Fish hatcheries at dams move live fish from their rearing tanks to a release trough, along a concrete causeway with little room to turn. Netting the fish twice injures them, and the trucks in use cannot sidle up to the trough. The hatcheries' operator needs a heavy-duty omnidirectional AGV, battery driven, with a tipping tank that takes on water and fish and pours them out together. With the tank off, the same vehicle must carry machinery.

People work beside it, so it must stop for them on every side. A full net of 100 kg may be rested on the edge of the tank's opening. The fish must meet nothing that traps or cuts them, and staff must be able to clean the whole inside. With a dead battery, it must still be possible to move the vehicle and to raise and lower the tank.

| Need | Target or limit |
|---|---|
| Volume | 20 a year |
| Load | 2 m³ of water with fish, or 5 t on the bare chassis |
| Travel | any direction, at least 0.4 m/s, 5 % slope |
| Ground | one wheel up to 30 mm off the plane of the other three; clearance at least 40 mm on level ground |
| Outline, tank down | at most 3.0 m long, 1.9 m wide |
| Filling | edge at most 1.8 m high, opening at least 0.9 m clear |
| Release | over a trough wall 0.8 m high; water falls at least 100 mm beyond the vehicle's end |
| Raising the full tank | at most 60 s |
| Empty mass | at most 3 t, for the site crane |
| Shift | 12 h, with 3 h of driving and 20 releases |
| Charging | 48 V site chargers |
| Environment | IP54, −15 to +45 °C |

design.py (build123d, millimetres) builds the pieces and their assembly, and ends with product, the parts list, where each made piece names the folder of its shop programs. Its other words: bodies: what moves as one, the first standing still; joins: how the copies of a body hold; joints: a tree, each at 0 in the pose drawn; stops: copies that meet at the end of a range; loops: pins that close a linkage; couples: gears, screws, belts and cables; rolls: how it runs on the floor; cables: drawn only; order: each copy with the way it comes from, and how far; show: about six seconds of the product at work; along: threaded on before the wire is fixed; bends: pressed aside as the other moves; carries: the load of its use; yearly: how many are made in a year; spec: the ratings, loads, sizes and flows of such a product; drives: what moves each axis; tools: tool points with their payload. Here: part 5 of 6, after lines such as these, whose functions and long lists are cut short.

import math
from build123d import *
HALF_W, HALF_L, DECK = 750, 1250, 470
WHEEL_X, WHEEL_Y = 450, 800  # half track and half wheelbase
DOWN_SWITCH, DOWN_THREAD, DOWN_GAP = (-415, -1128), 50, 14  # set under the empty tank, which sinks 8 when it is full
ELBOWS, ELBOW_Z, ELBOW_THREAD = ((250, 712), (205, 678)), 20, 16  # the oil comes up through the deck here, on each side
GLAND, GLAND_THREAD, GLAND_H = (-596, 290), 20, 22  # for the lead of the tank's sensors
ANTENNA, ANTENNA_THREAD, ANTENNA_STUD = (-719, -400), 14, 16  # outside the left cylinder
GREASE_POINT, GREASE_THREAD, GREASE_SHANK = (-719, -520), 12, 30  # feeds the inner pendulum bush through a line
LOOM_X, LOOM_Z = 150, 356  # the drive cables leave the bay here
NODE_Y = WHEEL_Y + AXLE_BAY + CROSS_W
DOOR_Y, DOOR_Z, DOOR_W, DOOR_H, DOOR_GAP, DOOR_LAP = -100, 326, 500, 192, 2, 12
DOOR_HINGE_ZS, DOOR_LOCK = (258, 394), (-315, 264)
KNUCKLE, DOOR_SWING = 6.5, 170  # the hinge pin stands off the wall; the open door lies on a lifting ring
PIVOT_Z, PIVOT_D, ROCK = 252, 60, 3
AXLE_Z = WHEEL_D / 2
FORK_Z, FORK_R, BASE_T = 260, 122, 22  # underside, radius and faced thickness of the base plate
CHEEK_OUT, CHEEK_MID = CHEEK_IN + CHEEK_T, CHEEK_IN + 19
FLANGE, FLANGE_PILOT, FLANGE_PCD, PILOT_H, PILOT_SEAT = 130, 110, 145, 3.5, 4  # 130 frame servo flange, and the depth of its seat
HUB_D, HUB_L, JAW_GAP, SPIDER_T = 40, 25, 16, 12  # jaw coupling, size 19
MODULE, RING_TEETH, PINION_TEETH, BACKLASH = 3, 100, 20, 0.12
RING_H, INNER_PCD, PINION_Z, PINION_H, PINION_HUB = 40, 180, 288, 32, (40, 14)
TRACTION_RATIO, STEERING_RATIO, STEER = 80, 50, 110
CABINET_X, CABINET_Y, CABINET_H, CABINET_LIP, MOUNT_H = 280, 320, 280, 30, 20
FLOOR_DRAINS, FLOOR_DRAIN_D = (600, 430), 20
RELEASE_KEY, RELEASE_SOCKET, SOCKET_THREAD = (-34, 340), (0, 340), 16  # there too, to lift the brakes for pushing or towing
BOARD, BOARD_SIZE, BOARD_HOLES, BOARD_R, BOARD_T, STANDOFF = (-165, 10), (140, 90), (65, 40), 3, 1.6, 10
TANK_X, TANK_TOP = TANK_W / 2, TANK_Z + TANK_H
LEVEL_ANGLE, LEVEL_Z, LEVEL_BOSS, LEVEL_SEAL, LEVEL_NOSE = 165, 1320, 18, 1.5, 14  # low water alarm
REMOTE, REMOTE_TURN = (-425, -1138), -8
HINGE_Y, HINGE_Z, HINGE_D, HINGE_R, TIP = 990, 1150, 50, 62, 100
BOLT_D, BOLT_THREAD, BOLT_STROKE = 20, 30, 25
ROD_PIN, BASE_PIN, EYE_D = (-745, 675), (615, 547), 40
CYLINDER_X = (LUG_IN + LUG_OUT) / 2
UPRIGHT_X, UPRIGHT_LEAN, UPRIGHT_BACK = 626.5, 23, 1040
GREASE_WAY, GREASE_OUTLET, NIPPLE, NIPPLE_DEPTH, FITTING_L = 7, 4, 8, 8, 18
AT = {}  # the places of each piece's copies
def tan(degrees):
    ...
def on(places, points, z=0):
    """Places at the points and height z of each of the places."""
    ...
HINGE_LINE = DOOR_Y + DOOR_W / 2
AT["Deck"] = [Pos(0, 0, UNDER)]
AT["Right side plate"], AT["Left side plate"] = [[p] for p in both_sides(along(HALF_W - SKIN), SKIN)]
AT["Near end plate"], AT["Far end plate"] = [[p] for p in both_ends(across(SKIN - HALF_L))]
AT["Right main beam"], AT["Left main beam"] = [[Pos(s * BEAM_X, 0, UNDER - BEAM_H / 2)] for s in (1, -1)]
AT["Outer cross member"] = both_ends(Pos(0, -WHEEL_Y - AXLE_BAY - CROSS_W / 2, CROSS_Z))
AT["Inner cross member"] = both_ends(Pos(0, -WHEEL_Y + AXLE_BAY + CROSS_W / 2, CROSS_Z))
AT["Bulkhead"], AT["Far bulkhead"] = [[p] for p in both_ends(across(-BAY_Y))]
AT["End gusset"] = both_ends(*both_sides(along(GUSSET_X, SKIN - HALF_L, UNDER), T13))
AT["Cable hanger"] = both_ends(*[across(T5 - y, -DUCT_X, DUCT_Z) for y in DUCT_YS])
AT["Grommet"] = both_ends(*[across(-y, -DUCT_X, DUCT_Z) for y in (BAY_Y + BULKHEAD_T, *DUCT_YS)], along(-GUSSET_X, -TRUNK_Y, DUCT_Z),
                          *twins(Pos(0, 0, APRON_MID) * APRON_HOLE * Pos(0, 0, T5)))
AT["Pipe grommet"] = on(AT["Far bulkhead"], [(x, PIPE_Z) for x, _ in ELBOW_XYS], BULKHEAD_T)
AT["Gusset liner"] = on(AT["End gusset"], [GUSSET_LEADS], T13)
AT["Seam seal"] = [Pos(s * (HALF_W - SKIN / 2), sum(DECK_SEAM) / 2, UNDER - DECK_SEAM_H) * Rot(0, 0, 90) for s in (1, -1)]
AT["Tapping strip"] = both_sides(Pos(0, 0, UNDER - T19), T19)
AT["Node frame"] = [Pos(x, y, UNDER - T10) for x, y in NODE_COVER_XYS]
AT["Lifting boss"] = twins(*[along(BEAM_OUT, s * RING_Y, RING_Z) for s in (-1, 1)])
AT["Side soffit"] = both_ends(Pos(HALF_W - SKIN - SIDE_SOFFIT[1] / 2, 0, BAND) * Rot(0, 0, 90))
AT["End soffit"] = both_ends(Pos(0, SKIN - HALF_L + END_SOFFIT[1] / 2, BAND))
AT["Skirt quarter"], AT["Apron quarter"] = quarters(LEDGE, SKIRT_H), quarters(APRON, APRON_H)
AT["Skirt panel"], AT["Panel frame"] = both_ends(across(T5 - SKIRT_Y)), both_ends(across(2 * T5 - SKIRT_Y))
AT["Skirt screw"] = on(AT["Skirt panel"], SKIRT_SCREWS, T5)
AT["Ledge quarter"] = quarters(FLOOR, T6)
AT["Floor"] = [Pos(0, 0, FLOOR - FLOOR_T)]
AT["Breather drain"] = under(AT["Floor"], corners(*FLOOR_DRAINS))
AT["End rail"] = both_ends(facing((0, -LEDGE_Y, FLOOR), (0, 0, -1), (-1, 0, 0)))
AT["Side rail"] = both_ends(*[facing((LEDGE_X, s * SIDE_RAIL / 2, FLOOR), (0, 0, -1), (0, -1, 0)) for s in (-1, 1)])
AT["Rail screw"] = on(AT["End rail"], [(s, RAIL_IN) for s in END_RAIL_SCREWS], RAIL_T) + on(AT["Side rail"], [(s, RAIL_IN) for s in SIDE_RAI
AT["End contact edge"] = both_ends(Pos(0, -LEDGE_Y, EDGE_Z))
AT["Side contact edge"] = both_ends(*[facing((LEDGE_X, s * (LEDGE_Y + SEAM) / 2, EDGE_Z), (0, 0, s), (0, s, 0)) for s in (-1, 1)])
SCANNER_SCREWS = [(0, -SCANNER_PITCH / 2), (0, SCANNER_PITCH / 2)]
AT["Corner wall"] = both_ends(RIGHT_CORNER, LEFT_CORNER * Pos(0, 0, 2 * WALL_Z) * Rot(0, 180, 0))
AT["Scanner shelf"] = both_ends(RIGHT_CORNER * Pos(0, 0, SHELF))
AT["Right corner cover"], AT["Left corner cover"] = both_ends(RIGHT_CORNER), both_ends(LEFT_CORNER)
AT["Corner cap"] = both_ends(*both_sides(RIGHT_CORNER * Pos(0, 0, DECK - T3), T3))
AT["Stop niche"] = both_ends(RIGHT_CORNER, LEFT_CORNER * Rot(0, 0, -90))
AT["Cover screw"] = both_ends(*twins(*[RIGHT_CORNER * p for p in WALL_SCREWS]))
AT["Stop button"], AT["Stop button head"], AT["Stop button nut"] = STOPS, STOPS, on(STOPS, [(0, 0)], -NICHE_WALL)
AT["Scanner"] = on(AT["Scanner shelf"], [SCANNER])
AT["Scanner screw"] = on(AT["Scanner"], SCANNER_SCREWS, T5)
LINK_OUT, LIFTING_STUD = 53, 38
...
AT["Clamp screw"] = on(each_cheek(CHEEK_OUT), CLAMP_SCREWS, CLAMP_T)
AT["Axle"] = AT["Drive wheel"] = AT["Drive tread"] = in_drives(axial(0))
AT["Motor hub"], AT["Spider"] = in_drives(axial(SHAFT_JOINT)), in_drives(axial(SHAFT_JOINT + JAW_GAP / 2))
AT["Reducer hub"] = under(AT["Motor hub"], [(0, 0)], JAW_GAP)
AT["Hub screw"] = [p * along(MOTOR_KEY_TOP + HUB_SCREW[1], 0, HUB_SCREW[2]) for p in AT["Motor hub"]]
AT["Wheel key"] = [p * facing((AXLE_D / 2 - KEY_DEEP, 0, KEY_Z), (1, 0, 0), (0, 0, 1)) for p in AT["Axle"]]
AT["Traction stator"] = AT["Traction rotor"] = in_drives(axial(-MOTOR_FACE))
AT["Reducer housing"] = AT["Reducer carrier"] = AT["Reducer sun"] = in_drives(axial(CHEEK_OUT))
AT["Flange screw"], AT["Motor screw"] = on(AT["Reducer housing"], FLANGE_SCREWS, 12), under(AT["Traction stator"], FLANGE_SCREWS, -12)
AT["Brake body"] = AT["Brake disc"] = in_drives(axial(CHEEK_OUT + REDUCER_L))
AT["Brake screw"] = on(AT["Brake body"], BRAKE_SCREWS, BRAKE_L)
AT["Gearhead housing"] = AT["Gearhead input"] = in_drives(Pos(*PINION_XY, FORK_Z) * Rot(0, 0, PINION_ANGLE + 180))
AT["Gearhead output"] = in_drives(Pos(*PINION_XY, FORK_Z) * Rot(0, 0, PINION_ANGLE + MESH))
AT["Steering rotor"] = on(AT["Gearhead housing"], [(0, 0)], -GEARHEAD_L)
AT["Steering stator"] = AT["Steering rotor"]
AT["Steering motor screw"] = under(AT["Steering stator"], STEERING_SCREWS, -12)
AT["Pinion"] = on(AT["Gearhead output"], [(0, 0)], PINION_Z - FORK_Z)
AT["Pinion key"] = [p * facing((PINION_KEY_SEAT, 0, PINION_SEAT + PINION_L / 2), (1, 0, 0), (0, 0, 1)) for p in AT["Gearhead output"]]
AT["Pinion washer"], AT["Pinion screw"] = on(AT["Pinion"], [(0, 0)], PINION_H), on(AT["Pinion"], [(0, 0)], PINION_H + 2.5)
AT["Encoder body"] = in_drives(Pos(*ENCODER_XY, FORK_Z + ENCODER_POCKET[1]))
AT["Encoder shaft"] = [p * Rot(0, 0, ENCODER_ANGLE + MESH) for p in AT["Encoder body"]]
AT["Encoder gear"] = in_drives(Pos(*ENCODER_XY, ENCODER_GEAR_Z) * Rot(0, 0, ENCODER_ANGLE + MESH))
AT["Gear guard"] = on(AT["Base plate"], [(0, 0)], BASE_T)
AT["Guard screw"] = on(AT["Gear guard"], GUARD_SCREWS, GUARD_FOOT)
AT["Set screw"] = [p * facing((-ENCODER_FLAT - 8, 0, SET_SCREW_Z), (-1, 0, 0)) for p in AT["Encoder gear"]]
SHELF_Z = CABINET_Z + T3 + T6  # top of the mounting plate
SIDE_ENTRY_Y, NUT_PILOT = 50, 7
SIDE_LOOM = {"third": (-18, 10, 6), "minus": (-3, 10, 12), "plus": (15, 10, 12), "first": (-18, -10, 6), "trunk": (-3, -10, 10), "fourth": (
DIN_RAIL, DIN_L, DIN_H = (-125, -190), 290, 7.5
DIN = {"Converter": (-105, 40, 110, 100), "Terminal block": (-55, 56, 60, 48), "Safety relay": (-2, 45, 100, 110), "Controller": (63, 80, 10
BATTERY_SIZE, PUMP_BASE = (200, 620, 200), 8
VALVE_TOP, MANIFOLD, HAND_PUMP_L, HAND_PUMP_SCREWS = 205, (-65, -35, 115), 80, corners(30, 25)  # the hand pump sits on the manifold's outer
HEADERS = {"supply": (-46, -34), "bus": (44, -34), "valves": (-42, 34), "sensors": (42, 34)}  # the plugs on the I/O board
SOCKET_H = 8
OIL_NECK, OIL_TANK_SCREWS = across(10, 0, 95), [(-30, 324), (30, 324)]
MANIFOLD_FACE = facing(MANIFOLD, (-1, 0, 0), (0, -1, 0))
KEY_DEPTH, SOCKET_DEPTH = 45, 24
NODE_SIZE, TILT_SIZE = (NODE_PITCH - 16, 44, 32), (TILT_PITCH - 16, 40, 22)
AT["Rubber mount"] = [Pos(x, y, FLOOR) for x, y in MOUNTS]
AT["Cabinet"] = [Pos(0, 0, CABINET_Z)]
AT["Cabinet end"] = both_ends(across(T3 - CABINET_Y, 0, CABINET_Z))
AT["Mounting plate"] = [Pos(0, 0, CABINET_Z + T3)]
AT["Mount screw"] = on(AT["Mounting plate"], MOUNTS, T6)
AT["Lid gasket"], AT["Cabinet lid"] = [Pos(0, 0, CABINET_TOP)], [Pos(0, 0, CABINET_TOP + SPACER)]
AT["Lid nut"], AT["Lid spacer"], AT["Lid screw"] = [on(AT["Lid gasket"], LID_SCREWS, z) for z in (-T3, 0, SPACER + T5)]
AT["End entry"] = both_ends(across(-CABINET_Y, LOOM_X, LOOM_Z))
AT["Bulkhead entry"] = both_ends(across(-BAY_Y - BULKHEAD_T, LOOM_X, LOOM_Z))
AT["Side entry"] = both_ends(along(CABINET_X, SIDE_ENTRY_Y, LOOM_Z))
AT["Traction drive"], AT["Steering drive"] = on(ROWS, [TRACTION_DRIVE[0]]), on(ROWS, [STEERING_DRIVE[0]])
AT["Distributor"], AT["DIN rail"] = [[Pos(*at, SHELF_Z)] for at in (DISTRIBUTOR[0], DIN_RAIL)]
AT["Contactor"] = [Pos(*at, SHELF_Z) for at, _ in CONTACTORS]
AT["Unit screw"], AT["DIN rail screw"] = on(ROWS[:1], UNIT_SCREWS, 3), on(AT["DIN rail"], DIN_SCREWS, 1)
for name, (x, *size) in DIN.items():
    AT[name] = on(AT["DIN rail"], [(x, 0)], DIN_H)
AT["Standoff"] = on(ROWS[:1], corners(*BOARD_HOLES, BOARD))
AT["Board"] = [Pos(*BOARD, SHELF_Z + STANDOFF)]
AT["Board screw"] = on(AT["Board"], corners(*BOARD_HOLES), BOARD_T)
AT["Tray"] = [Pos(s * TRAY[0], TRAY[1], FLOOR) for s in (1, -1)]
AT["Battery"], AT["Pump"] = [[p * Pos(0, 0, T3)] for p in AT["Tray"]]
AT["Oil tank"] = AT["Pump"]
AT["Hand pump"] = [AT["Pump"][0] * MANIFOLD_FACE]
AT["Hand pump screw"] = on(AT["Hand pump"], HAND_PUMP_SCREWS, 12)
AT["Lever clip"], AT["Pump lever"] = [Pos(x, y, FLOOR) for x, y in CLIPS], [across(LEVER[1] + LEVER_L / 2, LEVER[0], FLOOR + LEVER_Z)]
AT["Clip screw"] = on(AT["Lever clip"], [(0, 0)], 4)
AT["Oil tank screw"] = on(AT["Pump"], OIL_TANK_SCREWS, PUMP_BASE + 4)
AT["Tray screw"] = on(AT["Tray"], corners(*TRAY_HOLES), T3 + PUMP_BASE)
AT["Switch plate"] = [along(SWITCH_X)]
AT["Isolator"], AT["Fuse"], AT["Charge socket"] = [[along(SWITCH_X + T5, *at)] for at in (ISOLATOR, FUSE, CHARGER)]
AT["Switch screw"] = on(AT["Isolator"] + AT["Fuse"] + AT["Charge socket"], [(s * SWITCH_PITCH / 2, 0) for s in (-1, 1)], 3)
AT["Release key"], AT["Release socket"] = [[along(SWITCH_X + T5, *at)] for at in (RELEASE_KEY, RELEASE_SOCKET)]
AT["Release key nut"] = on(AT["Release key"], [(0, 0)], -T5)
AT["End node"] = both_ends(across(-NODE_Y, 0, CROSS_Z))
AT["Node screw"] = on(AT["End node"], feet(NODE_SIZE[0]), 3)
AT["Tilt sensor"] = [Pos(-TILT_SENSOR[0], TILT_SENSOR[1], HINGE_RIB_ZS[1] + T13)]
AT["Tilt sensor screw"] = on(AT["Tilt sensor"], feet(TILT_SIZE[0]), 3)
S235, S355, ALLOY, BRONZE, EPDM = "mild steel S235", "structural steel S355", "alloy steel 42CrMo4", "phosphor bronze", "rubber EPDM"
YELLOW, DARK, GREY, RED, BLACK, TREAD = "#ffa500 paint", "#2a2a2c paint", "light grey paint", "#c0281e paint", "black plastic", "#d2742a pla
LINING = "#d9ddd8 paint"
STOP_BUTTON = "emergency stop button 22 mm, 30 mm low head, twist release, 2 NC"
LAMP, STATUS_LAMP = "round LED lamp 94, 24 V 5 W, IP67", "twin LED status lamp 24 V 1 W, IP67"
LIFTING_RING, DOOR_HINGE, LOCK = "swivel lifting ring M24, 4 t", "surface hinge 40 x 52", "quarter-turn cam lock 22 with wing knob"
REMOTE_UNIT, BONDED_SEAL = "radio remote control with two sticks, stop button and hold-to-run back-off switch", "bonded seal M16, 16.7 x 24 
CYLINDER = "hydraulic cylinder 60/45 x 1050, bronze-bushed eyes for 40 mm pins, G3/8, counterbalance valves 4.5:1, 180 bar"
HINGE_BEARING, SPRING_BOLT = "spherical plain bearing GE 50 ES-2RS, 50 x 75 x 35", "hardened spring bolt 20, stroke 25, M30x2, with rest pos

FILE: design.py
DECK_ELBOW, COUPLING = "bulkhead elbow 10 L, M16x1.5, with lock nut", "jaw coupling size 19, 40 x 66, bores 22 and 19 with keyways, spider 98 Shore A, 17 N m"
RELEASE_SWITCH = "key switch 22 mm, spring return, 1 NO and 2 NC"
CASTER, WHEEL = "heavy swivel castor, top plate 200 x 160, 200 x 100 polyurethane, offset 80, 2500 kg", "polyurethane drive wheel 250 x 100, bore 60 with keyway, 2500 kg"
SLEWING_RING, BEARING = "four-point slewing bearing 150 x 306 x 45, sealed, gear module 3 x 100 teeth", "taper roller bearing 32011, 55 x 90 x 23"
TRACTION_MOTOR = "brushless servo motor 130 frame, 48 V 1500 W, 4.8 N m, 3000 rpm, with encoder"
STEERING_MOTOR = "brushless servo motor 80 frame, 48 V 750 W, 2.4 N m, 3000 rpm, with encoder"
REDUCER, GEARHEAD = "planetary reducer 80:1, three stages, 130 flange, 450 N m, through input shaft", "planetary reducer 50:1, 90 frame, 130 N m, shaft 25"
BRAKE, ENCODER = "spring-applied brake 5 N m, 24 V 20 W, bore 19, enclosed", "multi-turn absolute encoder 58, shaft 10 x 20 with flat, 24 V"
PUMP = "hydraulic power unit 48 V 2200 W, 10 l/min, relief 90 bar up and 30 down, 6 l tank, 4/3 valve"
COARSE = {3: 0.5, 4: 0.7, 5: 0.8, 6: 1, 8: 1.25, 10: 1.5, 12: 1.75, 16: 2, 24: 3}


def made(material, finish, folder=None):
    return {"folder": folder, "material": material, "finish": finish}


def lined(material):
    return made(material, YELLOW) | {"inside": LINING}


def unit(name, material, finish, grams, threads=None):
    return {"bought": name, "material": material, "finish": finish, "grams": grams} | ({"threads": threads} if threads else {})


def male(d, z0, z1, pitch=None):
    return [{"male": True, "d": d, "pitch": pitch or COARSE[d], "from": [0, 0, z0], "to": [0, 0, z1]}]


def female(d, points, z0, z1, pitch=None):
    return [{"male": False, "d": d, "pitch": pitch or COARSE[d], "from": [x, y, z0], "to": [x, y, z1]} for x, y in points]


PIECES = {
    "Deck": made(S355, YELLOW),
    "Right side plate": made(S355, YELLOW),
    "Left side plate": made(S355, YELLOW),
    "Near end plate": made(S355, YELLOW),
    "Far end plate": made(S355, YELLOW),
    "Right main beam": made(S355, YELLOW),
    "Left main beam": made(S355, YELLOW),
    "Outer cross member": made(S355, YELLOW),
    "Inner cross member": made(S355, YELLOW),
    "Bulkhead": made(S355, YELLOW),
    "Far bulkhead": made(S355, YELLOW),
    "End gusset": made(S355, YELLOW),
    "Cable hanger": made(S235, YELLOW),
    "Grommet": unit("rubber grommet for 32, cable 10", "rubber", "black rubber", 9),
    "Pipe grommet": unit("rubber grommet for 32, cable 10", "rubber", "black rubber", 9),
    "Gusset liner": unit("rubber edge liner for a window 124 x 50, plate 13", "rubber", "black rubber", 20),
    "Seam seal": made(EPDM, "black rubber"),
    "Tapping strip": made(S355, YELLOW),
    "Node frame": made(S235, YELLOW),
    "Pendulum stop": made(S355, YELLOW),
    "Lifting boss": made(S355, YELLOW),
    "Side soffit": made(S235, YELLOW),
    "End soffit": made(S235, YELLOW),
    "Skirt quarter": made(S235, YELLOW),
    "Apron quarter": made(S235, YELLOW),
    "Panel frame": made(S235, YELLOW),
    "Skirt panel": made(S235, YELLOW),
    "Skirt screw": {"bought": "ISO7380 M5x10", "finish": YELLOW},
    "Ledge quarter": made(S235, YELLOW),
    "Floor": made(S355, YELLOW),
    "Breather drain": unit("breather drain M20x1.5, IP66", "brass", "nickel", 40, male(FLOOR_DRAIN_D, 0, -9, 1.5)),
    "Corner wall": made(S235, YELLOW),
    "Scanner shelf": made(S235, YELLOW),
    "Door frame": made(S235, YELLOW),
    "Switch plate": made(S235, YELLOW),
    "Outer hanger": made(S355, YELLOW),
    "Inner hanger": made(S355, YELLOW),
    "Carrier web": made(S355, YELLOW),
    "End rail": made("aluminium 6063-T6", "aluminium"),
    "Side rail": made("aluminium 6063-T6", "aluminium"),
    "Rail screw": {"bought": "ISO7380 M5x8"},
    "End contact edge": unit("safety contact edge 45 x 31 x 1600, T foot, mitred, two channels, 2 m lead with M8 plug", "rubber EPDM", "black rubber", 1630),
    "Side contact edge": unit("safety contact edge 45 x 31 x 1300, T foot, mitred, two channels, 2 m lead with M8 plug", "rubber EPDM", "black rubber", 1330),
    "Right corner cover": made(S235, YELLOW),
    "Left corner cover": made(S235, YELLOW),
    "Corner cap": made(S235, YELLOW),
    "Stop niche": made("PA12", YELLOW),
    "Cover screw": unit("socket screw M6x10 with black cap 26", "steel", BLACK, 8, male(6, 0, -10)),
    "Stop button": unit(STOP_BUTTON, "pa6", BLACK, 40, male(22, -0.5, -14, 1.5)),
    "Stop button head": unit(STOP_BUTTON, "pa6", "red plastic", 9),
    "Stop button nut": unit(STOP_BUTTON, "pa6", BLACK, 4, female(22, [(0, 0)], 0, -6, 1.5)),
    "Scanner": unit("laser scanner 270 degrees, 24 V 4 W, IP65", "pc", BLACK, 140, female(4, SCANNER_SCREWS, 0, -8)),
    "Scanner screw": {"bought": "ISO4762 M4x10"},
    "Lamp": unit(LAMP, "aluminium", BLACK, 180),
    "Lamp lens": unit(LAMP, "pc", "white plastic", 25),
    "Status lamp": unit(STATUS_LAMP, "abs", "chrome", 25),
    "Status lens": unit(STATUS_LAMP, "pc", "#9fe0b0 plastic", 8),
    "Operator panel": unit("touch panel 7 inch, 24 V 6 W, IP65", "abs", "#6d7378 plastic", 600),
    "Lamp screw": {"bought": "ISO7380 M4x12"},
    "Sonar": unit("ultrasonic sensor M20, 24 V 1 W, IP67", "pbt", BLACK, 35, male(20, 0, -35, 1.5)),
    "Access plug": unit("domed hole plug for 76, head 92", "HDPE", "#303030 plastic", 30),
    "Rating plate": made("aluminium 5052-H32", "aluminium"),
    "Rating plate screw": {"bought": "ISO7380 M3x6"},
    "Lifting swivel": unit(LIFTING_RING, "alloy steel", RED, 850, male(24, 0, -LIFTING_STUD)),
    "Lifting link": unit(LIFTING_RING, "alloy steel", RED, 410),
    "Door": made(S235, YELLOW),
    "Door seal": unit("self-adhesive hollow D seal 9 x 10.5, EPDM sponge, 60 N/m at a quarter, 1340 long", "foam", "black foam", 35),
    "Fixed leaf": unit(DOOR_HINGE, "zinc", "black paint", 45),
    "Door leaf": unit(DOOR_HINGE, "zinc", "black paint", 40),
    "Fixed leaf screw": {"bought": "ISO7380 M5x12"},
    "Door leaf screw": {"bought": "ISO7380 M5x10"},
    "Lock body": unit(LOCK, "zinc", "black paint", 35, male(22, -0.5, -LOCK_CAM, 1.5)),
    "Lock nut": unit(LOCK, "steel", "zinc steel", 8, female(22, [(0, 0)], 0, -4, 1.5)),
    "Lock knob": unit(LOCK, "zinc", "black paint", 45),
    "Lock cam": unit(LOCK, "steel", "zinc steel", 18),
    "Coaming": made(S355, YELLOW),
    "Hatch gasket": made("foam", "black foam"),
    "Hatch spacer": unit("spacer washer 8.4 x 16 x 3", "steel", "zinc steel", 3),
    "Hatch": made(S355, YELLOW),
    "Hatch eye screw": {"bought": "ISO7380 M8x10"},
    "Hatch screw": {"bought": "ISO7380 M8x25"},
    "Drive cover gasket": made(EPDM, "black rubber"),
    "Drive cover": made(S235, YELLOW),
    "Drive cover screw": {"bought": "ISO7380 M6x16", "finish": YELLOW},
    "Node cover": made(S355, YELLOW),
    "Node cover screw": {"bought": "ISO10642 M8x25", "finish": YELLOW},
    "Tank rest": unit("rubber buffer 70 x 45, stud M10 cut to 9", "rubber", "black rubber", 290, male(10, 0, -9)),
    "Down switch": unit("inductive proximity switch M18, range 20, 24 V, IP67", "brass", "nickel", 80, male(18, 0, -DOWN_THREAD, 1)),
    "Down switch nut": unit("lock nut M18x1", "brass", "nickel", 8, female(18, [(0, 0)], 0, -4, 1)),
    "Deck elbow": unit(DECK_ELBOW, "steel", "zinc steel", 130, male(ELBOW_THREAD, 0, -ELBOW_SHANK, 1.5)),
    "Elbow nut": unit(DECK_ELBOW, "steel", "zinc steel", 10, female(ELBOW_THREAD, [(0, 0)], 0, -6, 1.5)),
    "Gland": unit("cable gland M20x1.5, IP68", "brass", "nickel", 45, male(GLAND_THREAD, 0, -10, 1.5)),
    "Antenna": unit("stub antenna 2.4 GHz, stud M14x1, with coaxial lead, IP67", "pa6", BLACK, 70, male(ANTENNA_THREAD, 0, -ANTENNA_STUD, 1)),
    "Right tank half": lined(S235),
    "Left tank half": lined(S235),
    "Drum": lined(S235),
    "Drum floor": made(S235, YELLOW),
    "Corner filler": made(S235, YELLOW),
    "Rim": made(S235, YELLOW),
    "Rim gusset": made(S235, YELLOW),
    "End wall": made(S235, YELLOW),
    "Floor rib": made(S355, LINING),
    "Roof rib": made(S235, LINING),
    "Stringer": made(S355, LINING),
    "Air flange": made(S235, YELLOW),
    "Air gasket": made(EPDM, "black rubber"),
    "Air valve": unit("vacuum relief valve DN80, opens at 3 mbar", "stainless steel 316", "stainless steel", 1300),
    "Air valve screw": {"bought": "ISO4762 M8x20"},
    "Top frame rail": made(S235, YELLOW),
    "Bottom frame rail": made(S235, YELLOW),
    "Frame post": made(S235, YELLOW),
    "End rib": made(S235, YELLOW),
    "Drain pipe": made(S235, YELLOW),
    "Drain flange": made(S235, YELLOW),
    "Drain gasket": made(EPDM, "black rubber"),  # full face: it keeps the zinc from the water
    "Drain cover": made(S235, "#b5b27a zinc steel"),
    "Drain screw": {"bought": "ISO4762 M8x20"},
    "Drain plug": made("acetal (POM)", "white plastic"),
    "Level boss": made(S235, YELLOW),
    "Level seal ring": unit(BONDED_SEAL, "zinc steel", "zinc steel", 1.9),
    "Level seal lip": unit(BONDED_SEAL, "rubber", "black rubber", 0.1),
    "Level switch": unit("capacitive level switch M16x1.5, flush front 14, 24 V, IP68", "stainless steel 316", "stainless steel", 70, male(16, 0, -LEVEL_BOSS, 1.5)),
    "Remote": unit(REMOTE_UNIT, "pa6", "#ff8a10 plastic", 1100),
    "Remote guard": unit(REMOTE_UNIT, "pa6", BLACK, 300),
    "Remote rail": unit(REMOTE_UNIT, "stainless steel 304", "chrome", 40),
    "Remote stop": unit(REMOTE_UNIT, "pa6", "red plastic", 10),
    "Bracket pad": made(S355, YELLOW),
    "Bracket lug": made(S355, YELLOW),
    "Bracket cheek": made(S355, YELLOW),
    "Bracket wall": made(S355, YELLOW),
    "Bracket gusset": made(S355, YELLOW),
    "Hinge plate": made(S355, YELLOW),
    "Lock plate": made(S355, YELLOW),
    "Lock quadrant": made(S355, YELLOW),
    "Hinge rib": made(S355, YELLOW),
    "Sensor rib": made(S355, YELLOW),
    "Hinge boss": made(S355, YELLOW),
    "Boss screw": {"bought": "ISO4762 M12x35"},
    "Hinge race": unit(HINGE_BEARING, "bearing steel 100Cr6", "blackened steel", 270),
    "Hinge ball": unit(HINGE_BEARING, "bearing steel 100Cr6", "blackened steel", 290),
    "Hinge shim": unit("pack of shim rings DIN 988 50 x 62, 5 thick in steps of 0.5", "steel", "zinc steel", 41),
    "Upright foot": made(S355, YELLOW),
    "Upright plate": made(S355, YELLOW),
    "Lock upright": made(S355, YELLOW),
    "Bolt body": unit(SPRING_BOLT, "steel", "zinc steel", 260, male(BOLT_THREAD, 0, -BOLT_STROKE, 2)),
    "Bolt": unit(SPRING_BOLT, "alloy steel", RED, 260),
    "Upright flange": made(S355, YELLOW),
    "Upright doubler": made(S355, YELLOW),
    "Inner foot lug": made(S355, YELLOW),
    "Outer foot lug": made(S355, YELLOW),
    "Foot bolt": {"bought": "ISO4762 M16x40", "finish": "blackened steel"},
    "Hinge pin": made(ALLOY, "chrome"),
    "Hinge pin keeper": made(S235, "zinc steel", "keeper"),
    "Hinge pin screw": {"bought": "ISO7380 M8x16"},
    "Base pin": made(ALLOY, "chrome"),
    "Base pin keeper": made(S235, "zinc steel", "keeper"),
    "Base pin screw": {"bought": "ISO7380 M8x16"},
    "Rod pin": made(ALLOY, "chrome"),
    "Rod pin keeper": made(S235, "zinc steel", "keeper"),
    "Rod pin screw": {"bought": "ISO7380 M8x16"},
    "Pendulum pin": made(ALLOY, "chrome"),
    "Pendulum pin keeper": made(S235, "zinc steel", "keeper"),
    "Pendulum pin screw": {"bought": "ISO7380 M8x16"},
    "Grease nipple": unit("grease nipple DIN 71412 A M8x1", "steel", "zinc steel", 4, male(NIPPLE, 0, -5.5, 1)),
    "Grease fitting": unit("straight fitting M8x1 for a 6 mm grease line", "steel", "zinc steel", 16, male(NIPPLE, 0, -5.5, 1)),
    "Grease point": unit("grease nipple on a bulkhead fitting M12x1.5 for a 6 mm line", "steel", "zinc steel", 42, male(GREASE_THREAD, 0, -GREASE_SHANK, 1.5)),
    "Cylinder barrel": unit(CYLINDER, "steel", YELLOW, 14300, [{"male": False, "d": PORT_THREAD, "pitch": PORT_PITCH, "from": [x, s * PORT_FACE, -PORT_DROP],
                                                                "to": [x, s * (PORT_FACE - PORT_DEPTH), -PORT_DROP]} for x in PORTS for s in (-1, 1)]),
    "Cylinder rod": unit(CYLINDER, "steel, hard chromed", "chrome", 16400),
    "Hose swivel": unit("straight swivel joint G3/8 for DN6 hose, 350 bar", "steel", "blackened steel", 100, male(PORT_THREAD, 0, -PORT_DEPTH, PORT_PITCH)),
    "Port plug": unit("screw plug G3/8 with seal", "steel", "blackened steel", 38, male(PORT_THREAD, 0, -PORT_DEPTH, PORT_PITCH)),
    "Pendulum web": made(S355, YELLOW),
    "Pendulum top": made(S355, YELLOW),
    "Pendulum boss": made(S355, YELLOW),
    "Pendulum bush": made(BRONZE, "bronze"),
    "Pendulum buffer": unit("rubber buffer 50 x 20, stud M10 cut to 9", "rubber", "black rubber", 80, male(10, 0, -9)),
    "Ring pad": made(S355, YELLOW),
    "Pad screw": {"bought": "ISO4762 M10x35"},
    "Caster pad": made(S355, YELLOW),
    "Web liner": unit("rubber edge liner for a window 60 x 44, plate 19", "rubber", "black rubber", 12),
    "Loop bracket": made(S235, "zinc steel"),
    "Loop entry": unit("split cable entry 56 x 44 for eight cables, with strain relief", "rubber", "black rubber", 35),
    "Loop bracket screw": {"bought": "ISO7380 M6x12"},
    "Ring bolt": {"bought": "ISO4762 M12x45"},
    "Caster washer": {"bought": "ISO7089 M16"},
    "Caster bolt": {"bought": "ISO4762 M16x35"},
    "Caster plate": unit(CASTER, "steel", "zinc steel", 6600),
    "Caster fork": unit(CASTER, "steel", "zinc steel", 5900),
    "Caster wheel": unit(CASTER, "cast iron", DARK, 9000),
    "Caster tread": unit(CASTER, "polyurethane", TREAD, 1250),
    "Slewing ring gear": unit(SLEWING_RING, "alloy steel 42CrMo4", "blackened steel", 8300, female(12, RING_BOLTS, RING_H, RING_H - 26) + female(10, STOP_SCREWS, 0, 20)),
    "Slewing ring inner": unit(SLEWING_RING, "alloy steel 42CrMo4", "blackened steel", 7200),
    "Inner ring screw": {"bought": "ISO4762 M10x45"},
    "Steering stop": {"bought": "ISO4762 M10x16"},
    "Base plate": made(S355, DARK),
    "Cheek": made(S355, DARK),
    "Motor cheek": made(S355, DARK),
    "Cheek screw": {"bought": "ISO4762 M12x30"},
    "Dowel": {"bought": "ISO2338 8x24"},
    "Axle": made(ALLOY, "steel"),
    "Wheel key": unit("parallel key DIN6885 A 18 x 11 x 50, steel C45", "steel C45", "bright steel", 72),
    "Drive wheel": unit(WHEEL, "ductile iron", DARK, 11500),
    "Drive tread": unit(WHEEL, "polyurethane", TREAD, 1900),
    "Shaft seal": unit("rotary shaft seal 90 x 110 x 8, type A, nbr", "rubber", "black rubber", 45),
    "Seal ring": made("stainless steel 304", "stainless steel"),
    "Bearing cup": unit(BEARING, "bearing steel 100Cr6", "ground steel", 176),
    "Bearing cone": unit(BEARING, "bearing steel 100Cr6", "ground steel", 384),
    "Shim ring": made("steel C45", "steel"),
    "Bearing cover": made(S355, DARK),
    "Bearing cover screw": {"bought": "ISO4762 M6x25"},
    "Motor cable clamp": unit("split cable clamp 76 x 24 for three cables of 8 and one of 6", "pa6", BLACK, 22),
    "Steering cable clamp": unit("split cable clamp 76 x 24 for cables of 13, 6, 6 and 5", "pa6", BLACK, 22),
    "Clamp screw": {"bought": "ISO4762 M5x20"},
    "Traction stator": unit(TRACTION_MOTOR, "aluminium", "black paint", 6200),
    "Traction rotor": unit(TRACTION_MOTOR, "steel", "steel", 2600),
    "Motor screw": {"bought": "ISO4762 M8x45"},
    "Motor hub": unit(COUPLING, "steel", "blackened steel", 185, [
        {"male": False, "d": HUB_SCREW[0], "pitch": COARSE[HUB_SCREW[0]], "from": [HUB_D / 2, 0, HUB_SCREW[2]], "to": [MOTOR_SHAFT / 2 + MOTOR_KEYWAY[1], 0, HUB_SCREW[2]]}]),
    "Hub screw": {"bought": "ISO4026 M5x6"},
    "Spider": unit(COUPLING, "TPU", "red plastic", 9),
    "Reducer hub": unit(COUPLING, "steel", "blackened steel", 205),
    "Reducer housing": unit(REDUCER, "steel", "aluminium", 4400, female(5, BRAKE_SCREWS, REDUCER_L, REDUCER_L - 10)),
    "Reducer carrier": unit(REDUCER, "steel", "steel", 4200),
    "Reducer sun": unit(REDUCER, "steel", "steel", 630),
    "Flange screw": {"bought": "ISO4762 M8x25"},
    "Brake body": unit(BRAKE, "steel", "aluminium", 1300),
    "Brake disc": unit(BRAKE, "steel", "dark grey plastic", 120),
    "Brake screw": {"bought": "ISO4762 M5x45"},
    "Gearhead housing": unit(GEARHEAD, "steel", "aluminium", 2400, female(6, GEARHEAD_SCREWS, 0, -12) + female(5, STEERING_SCREWS, -GEARHEAD_L, 12 - GEARHEAD_L)),
    "Gearhead output": unit(GEARHEAD, "steel", "steel", 1050, female(10, [(0, 0)], OUTPUT_TOP, OUTPUT_TOP - OUTPUT_TAP)),
    "Gearhead input": unit(GEARHEAD, "steel", "steel", 180),
    "Gearhead screw": {"bought": "ISO4762 M6x25"},
    "Steering stator": unit(STEERING_MOTOR, "aluminium", "black paint", 1900),
    "Steering rotor": unit(STEERING_MOTOR, "steel", "steel", 750),
    "Steering motor screw": {"bought": "ISO4762 M5x20"},
    "Pinion": made(ALLOY, "steel"),
    "Pinion key": unit("parallel key DIN6885 A 8 x 7 x 40, steel C45", "steel C45", "bright steel", 17),
    "Pinion washer": unit("large washer ISO7093 M10", "steel", "zinc steel", 12),
    "Pinion screw": {"bought": "ISO7380 M10x20"},
    "Encoder body": unit(ENCODER, "aluminium", "aluminium", 260, female(4, ENCODER_SCREWS, 0, -9)),
    "Encoder shaft": unit(ENCODER, "stainless steel 304", "steel", 60),
    "Encoder screw": {"bought": "ISO7380 M4x16"},
    "Encoder gear": made("acetal (POM)", "white plastic"),
    "Gear guard": made("PA12", "dark grey plastic"),
    "Guard screw": {"bought": "ISO4762 M5x20"},
    "Set screw": {"bought": "ISO4026 M4x8"},
    "Rubber mount": unit("rubber buffer B 30 x 20, stud M8 cut to 9", "rubber", "black rubber", 40, male(8, 0, -9) + female(8, [(0, 0)], MOUNT_H, MOUNT_H - 9)),
    "Cabinet": made(S235, GREY),
    "Cabinet end": made(S235, GREY),
    "Lid nut": unit("hexagon weld nut DIN 929 M5", "steel", GREY, 1.7, female(5, [(0, 0)], 0.7, -4)),
    "Mounting plate": made(S235, "zinc steel"),
    "Mount screw": {"bought": "ISO7380 M8x16"},
    "Lid gasket": made("foam", "black foam"),
    "Lid spacer": unit("spacer washer 5.3 x 10 x 3", "steel", "zinc steel", 1.3),
    "Cabinet lid": made(S235, GREY),
    "Lid screw": {"bought": "ISO7380 M5x16"},
    "End entry": unit("split cable entry 56 x 44 for eight cables, IP54", "rubber", "black rubber", 35),
    "Bulkhead entry": unit("split cable entry 56 x 44 for eight cables, plain, IP54", "rubber", "black rubber", 35),
    "Side entry": unit("split cable entry 56 x 44 for seven cables, two of 12, IP54", "rubber", "black rubber", 35),
    "Traction drive": unit("servo drive 48 V, 40 A, 80 A peak, CAN, safe torque off, brake output with a 24 V release input", "aluminium", "dark grey paint", 1700),
    "Steering drive": unit("servo drive 48 V, 20 A, 40 A peak, CAN, safe torque off, two encoder inputs", "aluminium", "dark grey paint", 1000),
    "Distributor": unit("distribution block, two poles, 160 A, with branch fuses 2 x 50 A, 2 x 25 A and 80 A", "pa6", "#3060a0 plastic", 450),
    "Contactor": unit("DC contactor 48 V 200 A with precharge and mirror contact, 24 V coil", "pa6", BLACK, 600),
    "Fuse": unit("panel fuse holder with fuses 125 A and 10 A, 80 V", "pa6", BLACK, 400),
    "DIN rail": unit("top-hat rail EN 60715 35 x 7.5 x 290", "steel", "zinc steel", 100),
    "Unit screw": {"bought": "ISO7380 M5x8"},
    "DIN rail screw": {"bought": "ISO7380 M5x6"},
    "Converter": unit("DC converter 48 V to 24 V 240 W, for DIN rail", "pc", "aluminium", 680),
    "Terminal block": unit("terminal block, 30 ways, 24 A, for DIN rail", "pc", "grey plastic", 170),
    "Safety relay": unit("programmable safety relay, two channels, six outputs, feedback loop, muting input, 24 V, for DIN rail", "pc", "yellow plastic", 300),
    "Controller": unit("motion controller 24 V 8 W, two CAN ports, for DIN rail", "pc", "dark grey plastic", 350),
    "Radio receiver": unit("radio receiver 24 V 2 W with safe stop and back-off outputs and antenna socket, for DIN rail", "pc", "grey plastic", 180),

    "Standoff": unit("hexagon standoff M3 x 10, male and female", "brass", "brass", 2, male(3, 0, -6) + female(3, [(0, 0)], STANDOFF, STANDOFF - 6)),
    "Board": made("FR4", "green plastic"),
    "Board screw": {"bought": "ISO7380 M3x6"},
    "Tray": made(S235, GREY),
    "Battery": unit("LiFePO4 battery 48 V 100 Ah with protection, thermistor, CAN and a charge input fused at 20 A", "steel", "#2f5f9f paint", 48000),
    "Pump": unit(PUMP, "steel", "dark grey paint", 24000, female(6, OIL_TANK_SCREWS, PUMP_BASE, 0) + [
        {"male": False, "d": 8, "pitch": COARSE[8], "from": list(mouth.position), "to": list((mouth * Pos(0, 0, -14)).position)} for mouth in on([MANIFOLD_FACE], HAND_PUMP_SCREWS)]),
    "Oil tank": unit(PUMP, "HDPE", "white plastic", 7500),
    "Oil tank screw": {"bought": "ISO4762 M6x10"},
    "Hand pump": unit("hydraulic hand pump 25 cm3, relief 90 bar up and 30 down, with raise and lower selector, for a manifold", "steel", RED, 3400),
    "Hand pump screw": {"bought": "ISO4762 M8x25"},
    "Pump lever": unit("hand pump lever 20 x 500 with grip", "steel", RED, 480),
    "Lever clip": unit("pipe clip for 20", "pa6", BLACK, 7),
    "Clip screw": {"bought": "ISO7380 M5x12"},
    "Tray screw": {"bought": "ISO4762 M8x20"},
    "Isolator": unit("battery isolator switch, two poles, 48 V 200 A", "pa6", "red plastic", 450),
    "Charge socket": unit("charge socket 48 V 50 A", "pa6", BLACK, 200),
    "Switch screw": {"bought": "ISO7380 M5x8"},
    "Release key": unit(RELEASE_SWITCH, "pa6", BLACK, 70, male(22, -0.5, -16, 1.5)),
    "Release key nut": unit(RELEASE_SWITCH, "pa6", BLACK, 4, female(22, [(0, 0)], 0, -5, 1.5)),
    "Release socket": unit("panel socket M16x1.5, two poles, 24 V 4 A, with diode and cap", "brass", "nickel", 40, male(SOCKET_THREAD, 0, -SOCKET_DEPTH, 1.5)),
    "End node": unit("CAN I/O node, 20 plugs, 24 V 4 A, with two stop channels, IP67", "pa6", "dark grey plastic", 450),
    "Node screw": {"bought": "ISO4762 M6x12"},
    "Tilt sensor": unit("tilt sensor 0 to 180 degrees, 24 V, IP67", "aluminium", "black paint", 110),
    "Tilt sensor screw": {"bought": "ISO7380 M5x12"},
}
for name, piece in PIECES.items():
    if "folder" in piece:
        piece["folder"] = piece["folder"] or name.lower().replace(" ", "_")


def every(*names):
    return [f"{name}-{k + 1}" for name in names for k in range(len(AT[name]))]


def share(k, *names, parts=2):
    """The copies of one end (near, far), one side (right, left) or one corner."""
    return [copy for name in names for copy in every(name)[k * len(AT[name]) // parts:(k + 1) * len(AT[name]) // parts]]


def place_of(copy):
    name, _, number = copy.rpartition("-")
    return AT[name][int(number) - 1]


def pairs(how, first, second):
    """Joins between two lists of copies; the shorter list's copies each take an equal run of the longer one's."""
    a, b = [every(c) if isinstance(c, str) and c in AT else [c] if isinstance(c, str) else c for c in (first, second)]
    n = max(len(a), len(b))
    return [[a[k * len(a) // n], b[k * len(b) // n], how] for k in range(n)]


def welds(first, *others):
    return [join for other in others for join in pairs("weld", first, other)]


END_NAMES, SIDE_NAMES = ("near", "far"), ("right", "left")
MAIN_BEAMS, SIDE_PLATES, END_PLATES = every("Right main beam", "Left main beam"), every("Right side plate", "Left side plate"), every("Near end plate", "Far end plate")
TANK_HALVES, FRAME_RAILS = every("Right tank half", "Left tank half"), every("Top frame rail", "Bottom frame rail")
COVERS = ["Right corner cover-1", "Left corner cover-1", "Right corner cover-2", "Left corner cover-2"]
RIB_COPIES = every("Hinge rib", "Sensor rib")
BULKHEADS, HINGE_PLATES, UPRIGHTS = every("Bulkhead", "Far bulkhead"), every("Hinge plate", "Lock plate"), every("Upright plate", "Lock upright")
BY_SIDE = lambda name: [every(name)[k] for k in (0, 3, 1, 2)]  # quarters, right side first
CHEEKS = [copy for k in (0, 1) for copy in share(k, "Motor cheek", "Cheek")]

# MIG fillet and butt welds; the seams of tank and bay are watertight, and the corner walls are welded from behind.
# Screws on the running gear, the hinge and the keepers go in with thread locker, those in the bay's floor and in the hatch with thread sealant.
JOINS = [
    *welds("Deck", MAIN_BEAMS, SIDE_PLATES, END_PLATES, "Outer cross member", "Inner cross member", BULKHEADS, "End gusset", "Tapping strip", "Carrier web", "Coaming",
           "Node frame", "Pendulum stop"),
    *[join for beam in MAIN_BEAMS for join in welds(beam, "Outer cross member", "Inner cross member", BULKHEADS, "Carrier web")],
    *welds(MAIN_BEAMS, "Lifting boss"), *welds(MAIN_BEAMS[::-1], "Cable hanger"), *welds(SIDE_PLATES, "Side soffit", "Door frame", BY_SIDE("Corner wall")),
    *[join for plate in SIDE_PLATES for join in welds(plate, BULKHEADS)],
    *welds(END_PLATES, "End gusset", "End soffit", "Corner wall"), *welds("Outer cross member", "End gusset"),
    *welds("Outer cross member-1", "Outer hanger"), *welds("Inner cross member-1", "Inner hanger"), *welds("Outer cross member-1", "Pendulum stop"), *welds("Inner cross member-1", "Pendulum stop"),
    *welds("Carrier web", "Caster pad-2"), *welds("Scanner shelf", ["Corner wall-1", "Corner wall-3"]),
    *welds("End soffit", "Skirt quarter", "Panel frame"), *welds("Side soffit", BY_SIDE("Skirt quarter")), *welds("Skirt quarter", "Ledge quarter", "Panel frame", BULKHEADS),
    *welds("Ledge quarter", "Apron quarter"), *welds("Floor", BULKHEADS, "Apron quarter", "Switch plate"), *welds("Switch plate", "Right main beam"),
    *welds("Pendulum web", "Pendulum top", "Pendulum boss", "Caster pad-1"), *welds(COVERS, "Corner cap"), *welds("Cabinet", "Cabinet end", "Lid nut"),
    *welds(TANK_HALVES[0], TANK_HALVES[1]), *[join for half in TANK_HALVES for join in welds(half, "End wall", "Drum", "Drum floor", "Air flange", FRAME_RAILS)],
    *welds(TANK_HALVES, "Floor rib", "Roof rib", "Stringer", "Frame post", "Corner filler", "Bracket pad"),
    *welds("End wall", "Floor rib", "Roof rib", "Stringer", "End rib", FRAME_RAILS, "Frame post"),
    *welds("Drain pipe", "End wall", "Bottom frame rail", "Drain flange"), *welds("Rim", "Rim gusset"), *welds("Drum floor", "Floor rib"),
    *welds("Drum", "Drum floor", "Floor rib", "Rim", "Rim gusset", RIB_COPIES, HINGE_PLATES, "Level boss"),
    *welds(HINGE_PLATES, RIB_COPIES[:2], RIB_COPIES[2:]), *welds("Lock plate", "Lock quadrant"), *welds("Bracket pad", "Bracket lug", "Bracket wall"),
    *welds("Bracket wall", "Bracket cheek", *[every("Bracket gusset")[k:k + 2] for k in (0, 2, 4)]),
    *welds("Upright foot", UPRIGHTS, "Inner foot lug", "Outer foot lug"), *welds(UPRIGHTS, "Upright flange", "Upright doubler"),
    *welds("Upright flange", "Inner foot lug", "Outer foot lug"),
    *pairs("glue", COVERS, "Stop niche"), *pairs("glue", "Door frame", "Door seal"),
    *pairs("glue", "End rail", "End contact edge"), *pairs("glue", "Side rail", "Side contact edge"),  # the T foot bears the load; this keeps it from creeping along
    *pairs("snap", "Near end plate", "Access plug"), *pairs("press", "Hinge boss", "Hinge race"), *pairs("press", "Pendulum boss", "Pendulum bush"),
    *pairs("snap", "End gusset", "Gusset liner"), *pairs("snap", ["Pendulum web-2", "Carrier web-2"], "Web liner"), *pairs("snap", "Lever clip", "Pump lever"),
    *pairs("press", "Axle", "Drive wheel"), *pairs("press", "Axle", "Seal ring"), *pairs("press", "Axle", "Bearing cone"), *pairs("press", CHEEKS, "Shaft seal"),
    *pairs("press", "Cheek", every("Bearing cup")[1::2]), *pairs("press", CHEEKS, "Dowel"), *pairs("snap", "Loop bracket", "Loop entry"),
    *pairs("snap", "Cabinet end", "End entry"), *pairs("snap", "Cabinet", "Side entry"), *pairs("snap", "DIN rail", every(*DIN)),
    *pairs("glue", [copy for k in (0, 1) for copy in (BULKHEADS[k], *share(k, "Cable hanger"), share(k, "End gusset")[1], *share(k, "Apron quarter"))], "Grommet"),
    *pairs("glue", BULKHEADS, "Bulkhead entry"), *pairs("glue", "Far bulkhead", "Pipe grommet"), *pairs("glue", SIDE_PLATES, "Seam seal"),  # bedded in sealant
    *pairs("glue", "Caster wheel", "Caster tread"),  # cast on and bonded by the castor's maker
]

TANK_WELDMENT = ("Right tank half", "Left tank half", "Drum", "Drum floor", "Corner filler", "Rim", "Rim gusset", "End wall",
                 "Floor rib", "Roof rib", "Stringer", "Air flange", "Level boss", "Top frame rail", "Bottom frame rail", "Frame post", "End rib",
                 "Drain pipe", "Drain flange", "Bracket pad", "Bracket lug", "Bracket cheek", "Bracket wall", "Bracket gusset", "Hinge plate", "Lock plate", "Lock quadrant",
                 "Hinge rib", "Sensor rib")
NIPPLES = every("Grease nipple")  # two in the hinge pins, one in the pendulum pin, two each in the pins of cylinder bases and rods
BODIES = {
    "frame": ["Deck-1"],
    "pendulum": every("Pendulum web", "Pendulum top", "Pendulum boss", "Pendulum bush", "Pendulum buffer")
    + share(0, "Web liner", "Ring pad", "Pad screw", "Caster pad", "Ring bolt", "Slewing ring gear", "Steering stop", "Caster plate", "Caster washer", "Caster bolt"),
    "tank": every(*TANK_WELDMENT, "Hinge boss", "Boss screw", "Hinge race", "Air gasket", "Air valve", "Air valve screw", "Drain gasket", "Drain cover", "Drain screw", "Drain plug",
                  "Level seal ring", "Level seal lip", "Level switch", "Tilt sensor", "Tilt sensor screw", "Rod pin", "Rod pin keeper", "Rod pin screw") + NIPPLES[5:],
    "tip lock": every("Bolt"),
    "remote": every("Remote", "Remote guard", "Remote rail", "Remote stop"),
}
JOINTS = [
    {"name": "pendulum", "type": "hinge", "on": "frame", "moves": "pendulum", "at": [0, -WHEEL_Y, PIVOT_Z], "axis": [0, 1, 0], "range": [-ROCK, ROCK],
     "holds_by": "load"},  # it is the ground under its two wheels that sets it
    {"name": "tip", "type": "hinge", "on": "frame", "moves": "tank", "at": [0, HINGE_Y, HINGE_Z], "axis": [-1, 0, 0], "range": [0, TIP]},
    {"name": "tip lock", "type": "slide", "on": "frame", "moves": "tip lock", "at": [-UPRIGHT_X, *BOLT_AT], "axis": [1, 0, 0], "range": [0, BOLT_STROKE],
     "after": {"tip": TIP}, "holds_by": ["Bolt body-1", "Bolt-1"]},
    {"name": "remote", "type": "slide", "on": "tank", "moves": "remote", "at": [*REMOTE, TANK_TOP], "axis": [0, 0, 1], "range": [0, 300], "loose": True},  # the operator picks it up
]
COUPLES, LOOPS = [], []
# Tipping: 2 m3 of water need 25 kN m, or 70 bar. The rating is that of both cylinders at 90 bar, tank down, on a lever of 635 (320 when up);
DRIVEN = [{"joint": "tip", "by": ["Cylinder barrel-1", "Cylinder rod-1"], "rated": 32300, "peak": 32300, "speed": 2.8, "brake": True}]


def hinge(name, parent, at, axis, **more):
    JOINTS.append({"name": name, "type": "hinge", "on": parent, "moves": name, "at": list(at), "axis": list(axis), **more})


for k, end in enumerate(END_NAMES):
    carrier, n, spot = ("pendulum", "frame")[k], k + 1, lambda name: AT[name][k].position
    steer, wheel, pinion = f"{end} steering", f"{end} wheel", f"{end} pinion"
    BODIES |= {
        steer: share(k, "Slewing ring inner", "Inner ring screw", "Base plate", "Cheek", "Motor cheek", "Cheek screw", "Dowel", "Shaft seal",
                     "Bearing cup", "Shim ring", "Bearing cover", "Bearing cover screw", "Loop bracket", "Loop entry", "Loop bracket screw",
                     "Motor cable clamp", "Steering cable clamp", "Clamp screw", "Traction stator", "Motor screw", "Reducer housing",
                     "Flange screw", "Brake body", "Brake screw", "Gearhead housing", "Gearhead screw", "Steering stator",
                     "Steering motor screw", "Encoder body", "Encoder screw", "Gear guard", "Guard screw"),
        wheel: share(k, "Axle", "Wheel key", "Drive wheel", "Drive tread", "Seal ring", "Bearing cone", "Reducer carrier"),
        f"{end} traction rotor": share(k, "Traction rotor", "Motor hub", "Hub screw", "Spider", "Reducer hub", "Reducer sun", "Brake disc"),
        pinion: share(k, "Gearhead output", "Pinion", "Pinion key", "Pinion washer", "Pinion screw"),
        f"{end} steering rotor": share(k, "Steering rotor", "Gearhead input"),
        f"{end} encoder": share(k, "Encoder shaft", "Encoder gear", "Set screw"),
        f"{end} caster": share(k, "Caster fork"),
        f"{end} caster wheel": share(k, "Caster wheel", "Caster tread"),
    }
    hinge(steer, carrier, spot("Base plate"), (0, 0, 1), range=[-STEER, STEER])
    hinge(wheel, steer, spot("Axle"), (-1, 0, 0))
    hinge(f"{end} traction rotor", steer, spot("Axle"), (-1, 0, 0))
    hinge(pinion, steer, spot("Pinion"), (0, 0, 1))
    hinge(f"{end} steering rotor", steer, spot("Pinion"), (0, 0, 1))
    hinge(f"{end} encoder", steer, spot("Encoder gear"), (0, 0, 1))
    hinge(f"{end} caster", carrier, spot("Caster pad"), (0, 0, 1))
    hinge(f"{end} caster wheel", f"{end} caster", spot("Caster wheel"), (-1, 0, 0))
    COUPLES += [
        {"follows": f"{end} traction rotor", "drive": wheel, "ratio": TRACTION_RATIO, "between": [f"Reducer sun-{n}", f"Reducer carrier-{n}"], "unit": True},
        {"follows": pinion, "drive": steer, "ratio": RING_TEETH / PINION_TEETH, "between": [f"Pinion-{n}", f"Slewing ring gear-{n}"]},
        {"follows": f"{end} encoder", "drive": steer, "ratio": RING_TEETH / PINION_TEETH, "between": [f"Encoder gear-{n}", f"Slewing ring gear-{n}"]},
        {"follows": f"{end} steering rotor", "drive": pinion, "ratio": STEERING_RATIO, "between": [f"Gearhead input-{n}", f"Gearhead output-{n}"], "unit": True},
    ]
    DRIVEN += [{"joint": wheel, "by": [f"Traction stator-{n}", f"Traction rotor-{n}"], "rated": 350, "peak": 450, "speed": 225, "brake": True},
               {"joint": steer, "by": [f"Steering stator-{n}", f"Steering rotor-{n}"], "rated": 500, "peak": 620, "speed": 30}]
for k, side in enumerate(SIDE_NAMES):
    x = (CYLINDER_X, -CYLINDER_X)[k]
    BODIES |= {f"{side} barrel": share(k, "Cylinder barrel", "Hose swivel", "Port plug"), f"{side} rod": share(k, "Cylinder rod")}
    hinge(f"{side} barrel", "frame", (x, *BASE_PIN), (-1, 0, 0), range=[-1, 91])
    JOINTS.append({"name": f"{side} rod", "type": "slide", "on": f"{side} barrel", "moves": f"{side} rod", "at": [x, *ROD_PIN], "axis": list(RAM), "range": [-RESERVE, STROKE - RESERVE]})
    LOOPS.append({"between": [f"{side} rod", "tank"], "at": [x, *ROD_PIN], "axis": [1, 0, 0]})
    s, door, lock = (1, -1)[k], f"{side} door", f"{side} lock"
    BODIES |= {door: share(k, "Door", "Door leaf", "Door leaf screw", "Lock body", "Lock nut"), lock: share(k, "Lock knob", "Lock cam")}
    hinge(door, "frame", (s * (HALF_W + KNUCKLE), HINGE_LINE, DOOR_Z), (0, 0, s), range=[0, DOOR_SWING], after={lock: 90}, holds_by=[f"Lock cam-{k + 1}", f"Door frame-{k + 1}"])
    hinge(lock, door, (s * HALF_W, *DOOR_LOCK), (-1, 0, 0), holds_by=[f"Lock cam-{k + 1}", f"Door frame-{k + 1}"])  # its quarter-turn stops are inside it

# Electrics: the main run, the pump and the traction motors have single cores; every other cable carries all the leads of what it feeds
#   48 V, 115 A, 147 A peak: battery (100 Ah, own protection) - isolator - 125 A fuse, behind the right door - two contactors in series - distributor;
#           35 mm2 for 90 C, which bears 150 A at 45 C
#       distributor - two traction drives (37 A, 48 A peak; 50 A fuses, 10 mm2), two steering drives (18 A, 23 A peak; 25 A fuses, 4 mm2),
#           pump (55 A; 80 A fuse, 16 mm2), which runs only with the brakes on
#       charge socket - battery (13 A; 20 A fuse in the battery)
#   24 V, 10 A: 10 A fuse - converter - terminal block - safety relay, controller, radio receiver and, by the trunks, both end nodes
#   Traction drive: traction motor, its encoder and its brake (24 V 1 A output), by five cables of the unit's loom
#   Steering drive: steering motor, its encoder and the absolute angle encoder, by the loom's other three
#       The loom hangs free for 0.8 m from the bulkhead to the loop bracket, so steering twists it by 140 degrees a metre
#   Controller: CAN to the four drives, the I/O board, the radio, the battery, the operator panel and the terminal block; the trunks carry it on to the nodes
#   Radio receiver: the antenna on the deck, by a coaxial lead
#   I/O board, fed through the safety relay: the two tipping solenoids and the pump's starter (1.2 A each); tilt sensor and level switch
#   End node: four lamps, four status lamps, two sonars, scanner, two stop buttons, and the end and two side contact edges, each by its own lead;
#       the near one also the down switch
#   Stop circuit: buttons, edges and scanners (by the trunks) and the radio stop run in two channels to the safety relay. Each channel drops one contactor,
#       one channel of the drives' safe torque off and the I/O board's supply, so that the brakes close, the pump stops and the valve centres.
#       The relay resets only if both contactors' mirror contacts have closed. The controller travels only while the down switch is made.
#       The scanners stop the vehicle 300 before an obstacle (it needs 130 from full speed); nearer than that it creeps at 0.1 m/s, and an edge stops it
#       in 13 of its 21 of travel.
#   Backing off: while the remote's back-off switch is held, the radio's second safe output mutes edges and scanners, but no stop button,
#       and the controller creeps only away from the edge that is pressed.
#   Brake release: the key behind the right door puts 24 V on both traction drives' release inputs (1.7 A), and opens the stop circuit. It is fed ahead of
#       the contactors or, with the battery dead, from the socket beside it. The planetary reducers run backward, so the vehicle can be pushed or towed.
CABLES, BEND = [], 5  # corners are rounded to five diameters where there is room


def laid(way, place, radius):
    """The points of a cable along straight runs between corners. A body's name holds for the corners after it."""
    body, points, bodies = "frame", [], []
    for item in way:
        if isinstance(item, str):
            body = item
        else:
            points.append((place * Pos(*item)).position)
            bodies.append(body)
    runs = [b - a for a, b in zip(points, points[1:])]
    ways = [run.normalized() for run in runs]
    wanted = [0, *(radius * tan(a.get_angle(b) / 2) for a, b in zip(ways, ways[1:])), 0]
    room = [min(1, (run.length - 1) / (a + b)) if a + b else 1 for run, a, b in zip(runs, wanted, wanted[1:])]
    through = [(bodies[0], points[0], ways[0])]
    for k in range(1, len(ways)):
        back = wanted[k] * min(room[k - 1], room[k])
        through += [(bodies[k], points[k] - ways[k - 1] * back, ways[k - 1]), (bodies[k], points[k] + ways[k] * back, ways[k])]
    through.append((bodies[-1], points[-1], ways[-1]))
    return [[b, [round(v, 2) for v in p], [round(v, 4) for v in w]] for b, p, w in through]


def cable(d, *way, place=Location(), finish="black rubber", radius=None, then=()):
    """then: points that it reaches by a free loop."""
    CABLES.append({"d": d, "finish": finish, "through": [*laid(way, place, radius or BEND * d), *then]})


def rise(plug, z):
    """From a plug that faces up, to the height z."""
    return [plug, (*tuple(plug)[:2], z)]


def fall(plug, z):
    return rise(plug, z)[::-1]


def jumper(d, start, end, z, **more):
    cable(d, *rise(start, z), *fall(end, z), **more)


def socket(unit, x, y=0):
    """A point on the plugs of one of the cabinet's units."""
    (cx, cy), size = unit
    return cx + x, cy + y, SHELF_Z + size[2] + SOCKET_H


def module(name, x, y):
    return DIN_RAIL[0] + DIN[name][0] + x, DIN_RAIL[1] + y, SHELF_Z + DIN_H + DIN[name][3] + SOCKET_H


def header(name):
    return BOARD[0] + HEADERS[name][0], BOARD[1] + HEADERS[name][1], SHELF_Z + STANDOFF + BOARD_T


def entry(name, side, *xs):
    """Points on the line through one hole of the right (1) or left (-1) entry."""
    offset, layer, _ = SIDE_LOOM[name]
    return [(side * x, side * (SIDE_ENTRY_Y + offset), LOOM_Z + layer) for x in xs]


POWER, HOSE, POLES = "orange rubber", "#202020 rubber", {"minus": "black rubber", "plus": "red rubber"}

TERMINAL_X, TERMINAL_Z = -MOTOR_FACE - 0.55 * MOTOR_L, AXLE_Z + FLANGE / 2 + 12
STEERING_BOX = (62, FORK_Z - GEARHEAD_L - 0.69 * STEERING_L)  # x and z of the steering motor's terminals
BRAKE_PLUG = (CHEEK_OUT + REDUCER_L + BRAKE_L / 2, 0, AXLE_Z + BRAKE_D / 2 + 9)
ENCODER_PLUG = (ENCODER_XY[0], ENCODER_XY[1] - 39, FORK_Z + ENCODER_POCKET[1] - 36)
TAIL_X, TAIL_Z = 72, 303  # under the loop bracket the leads turn outward at this height, and level at this distance
ARCH_XS, ARCH_RISE = (235, 300), 34  # the loom climbs toward its free arch
NODE_FACE = -NODE_Y - NODE_SIZE[2]
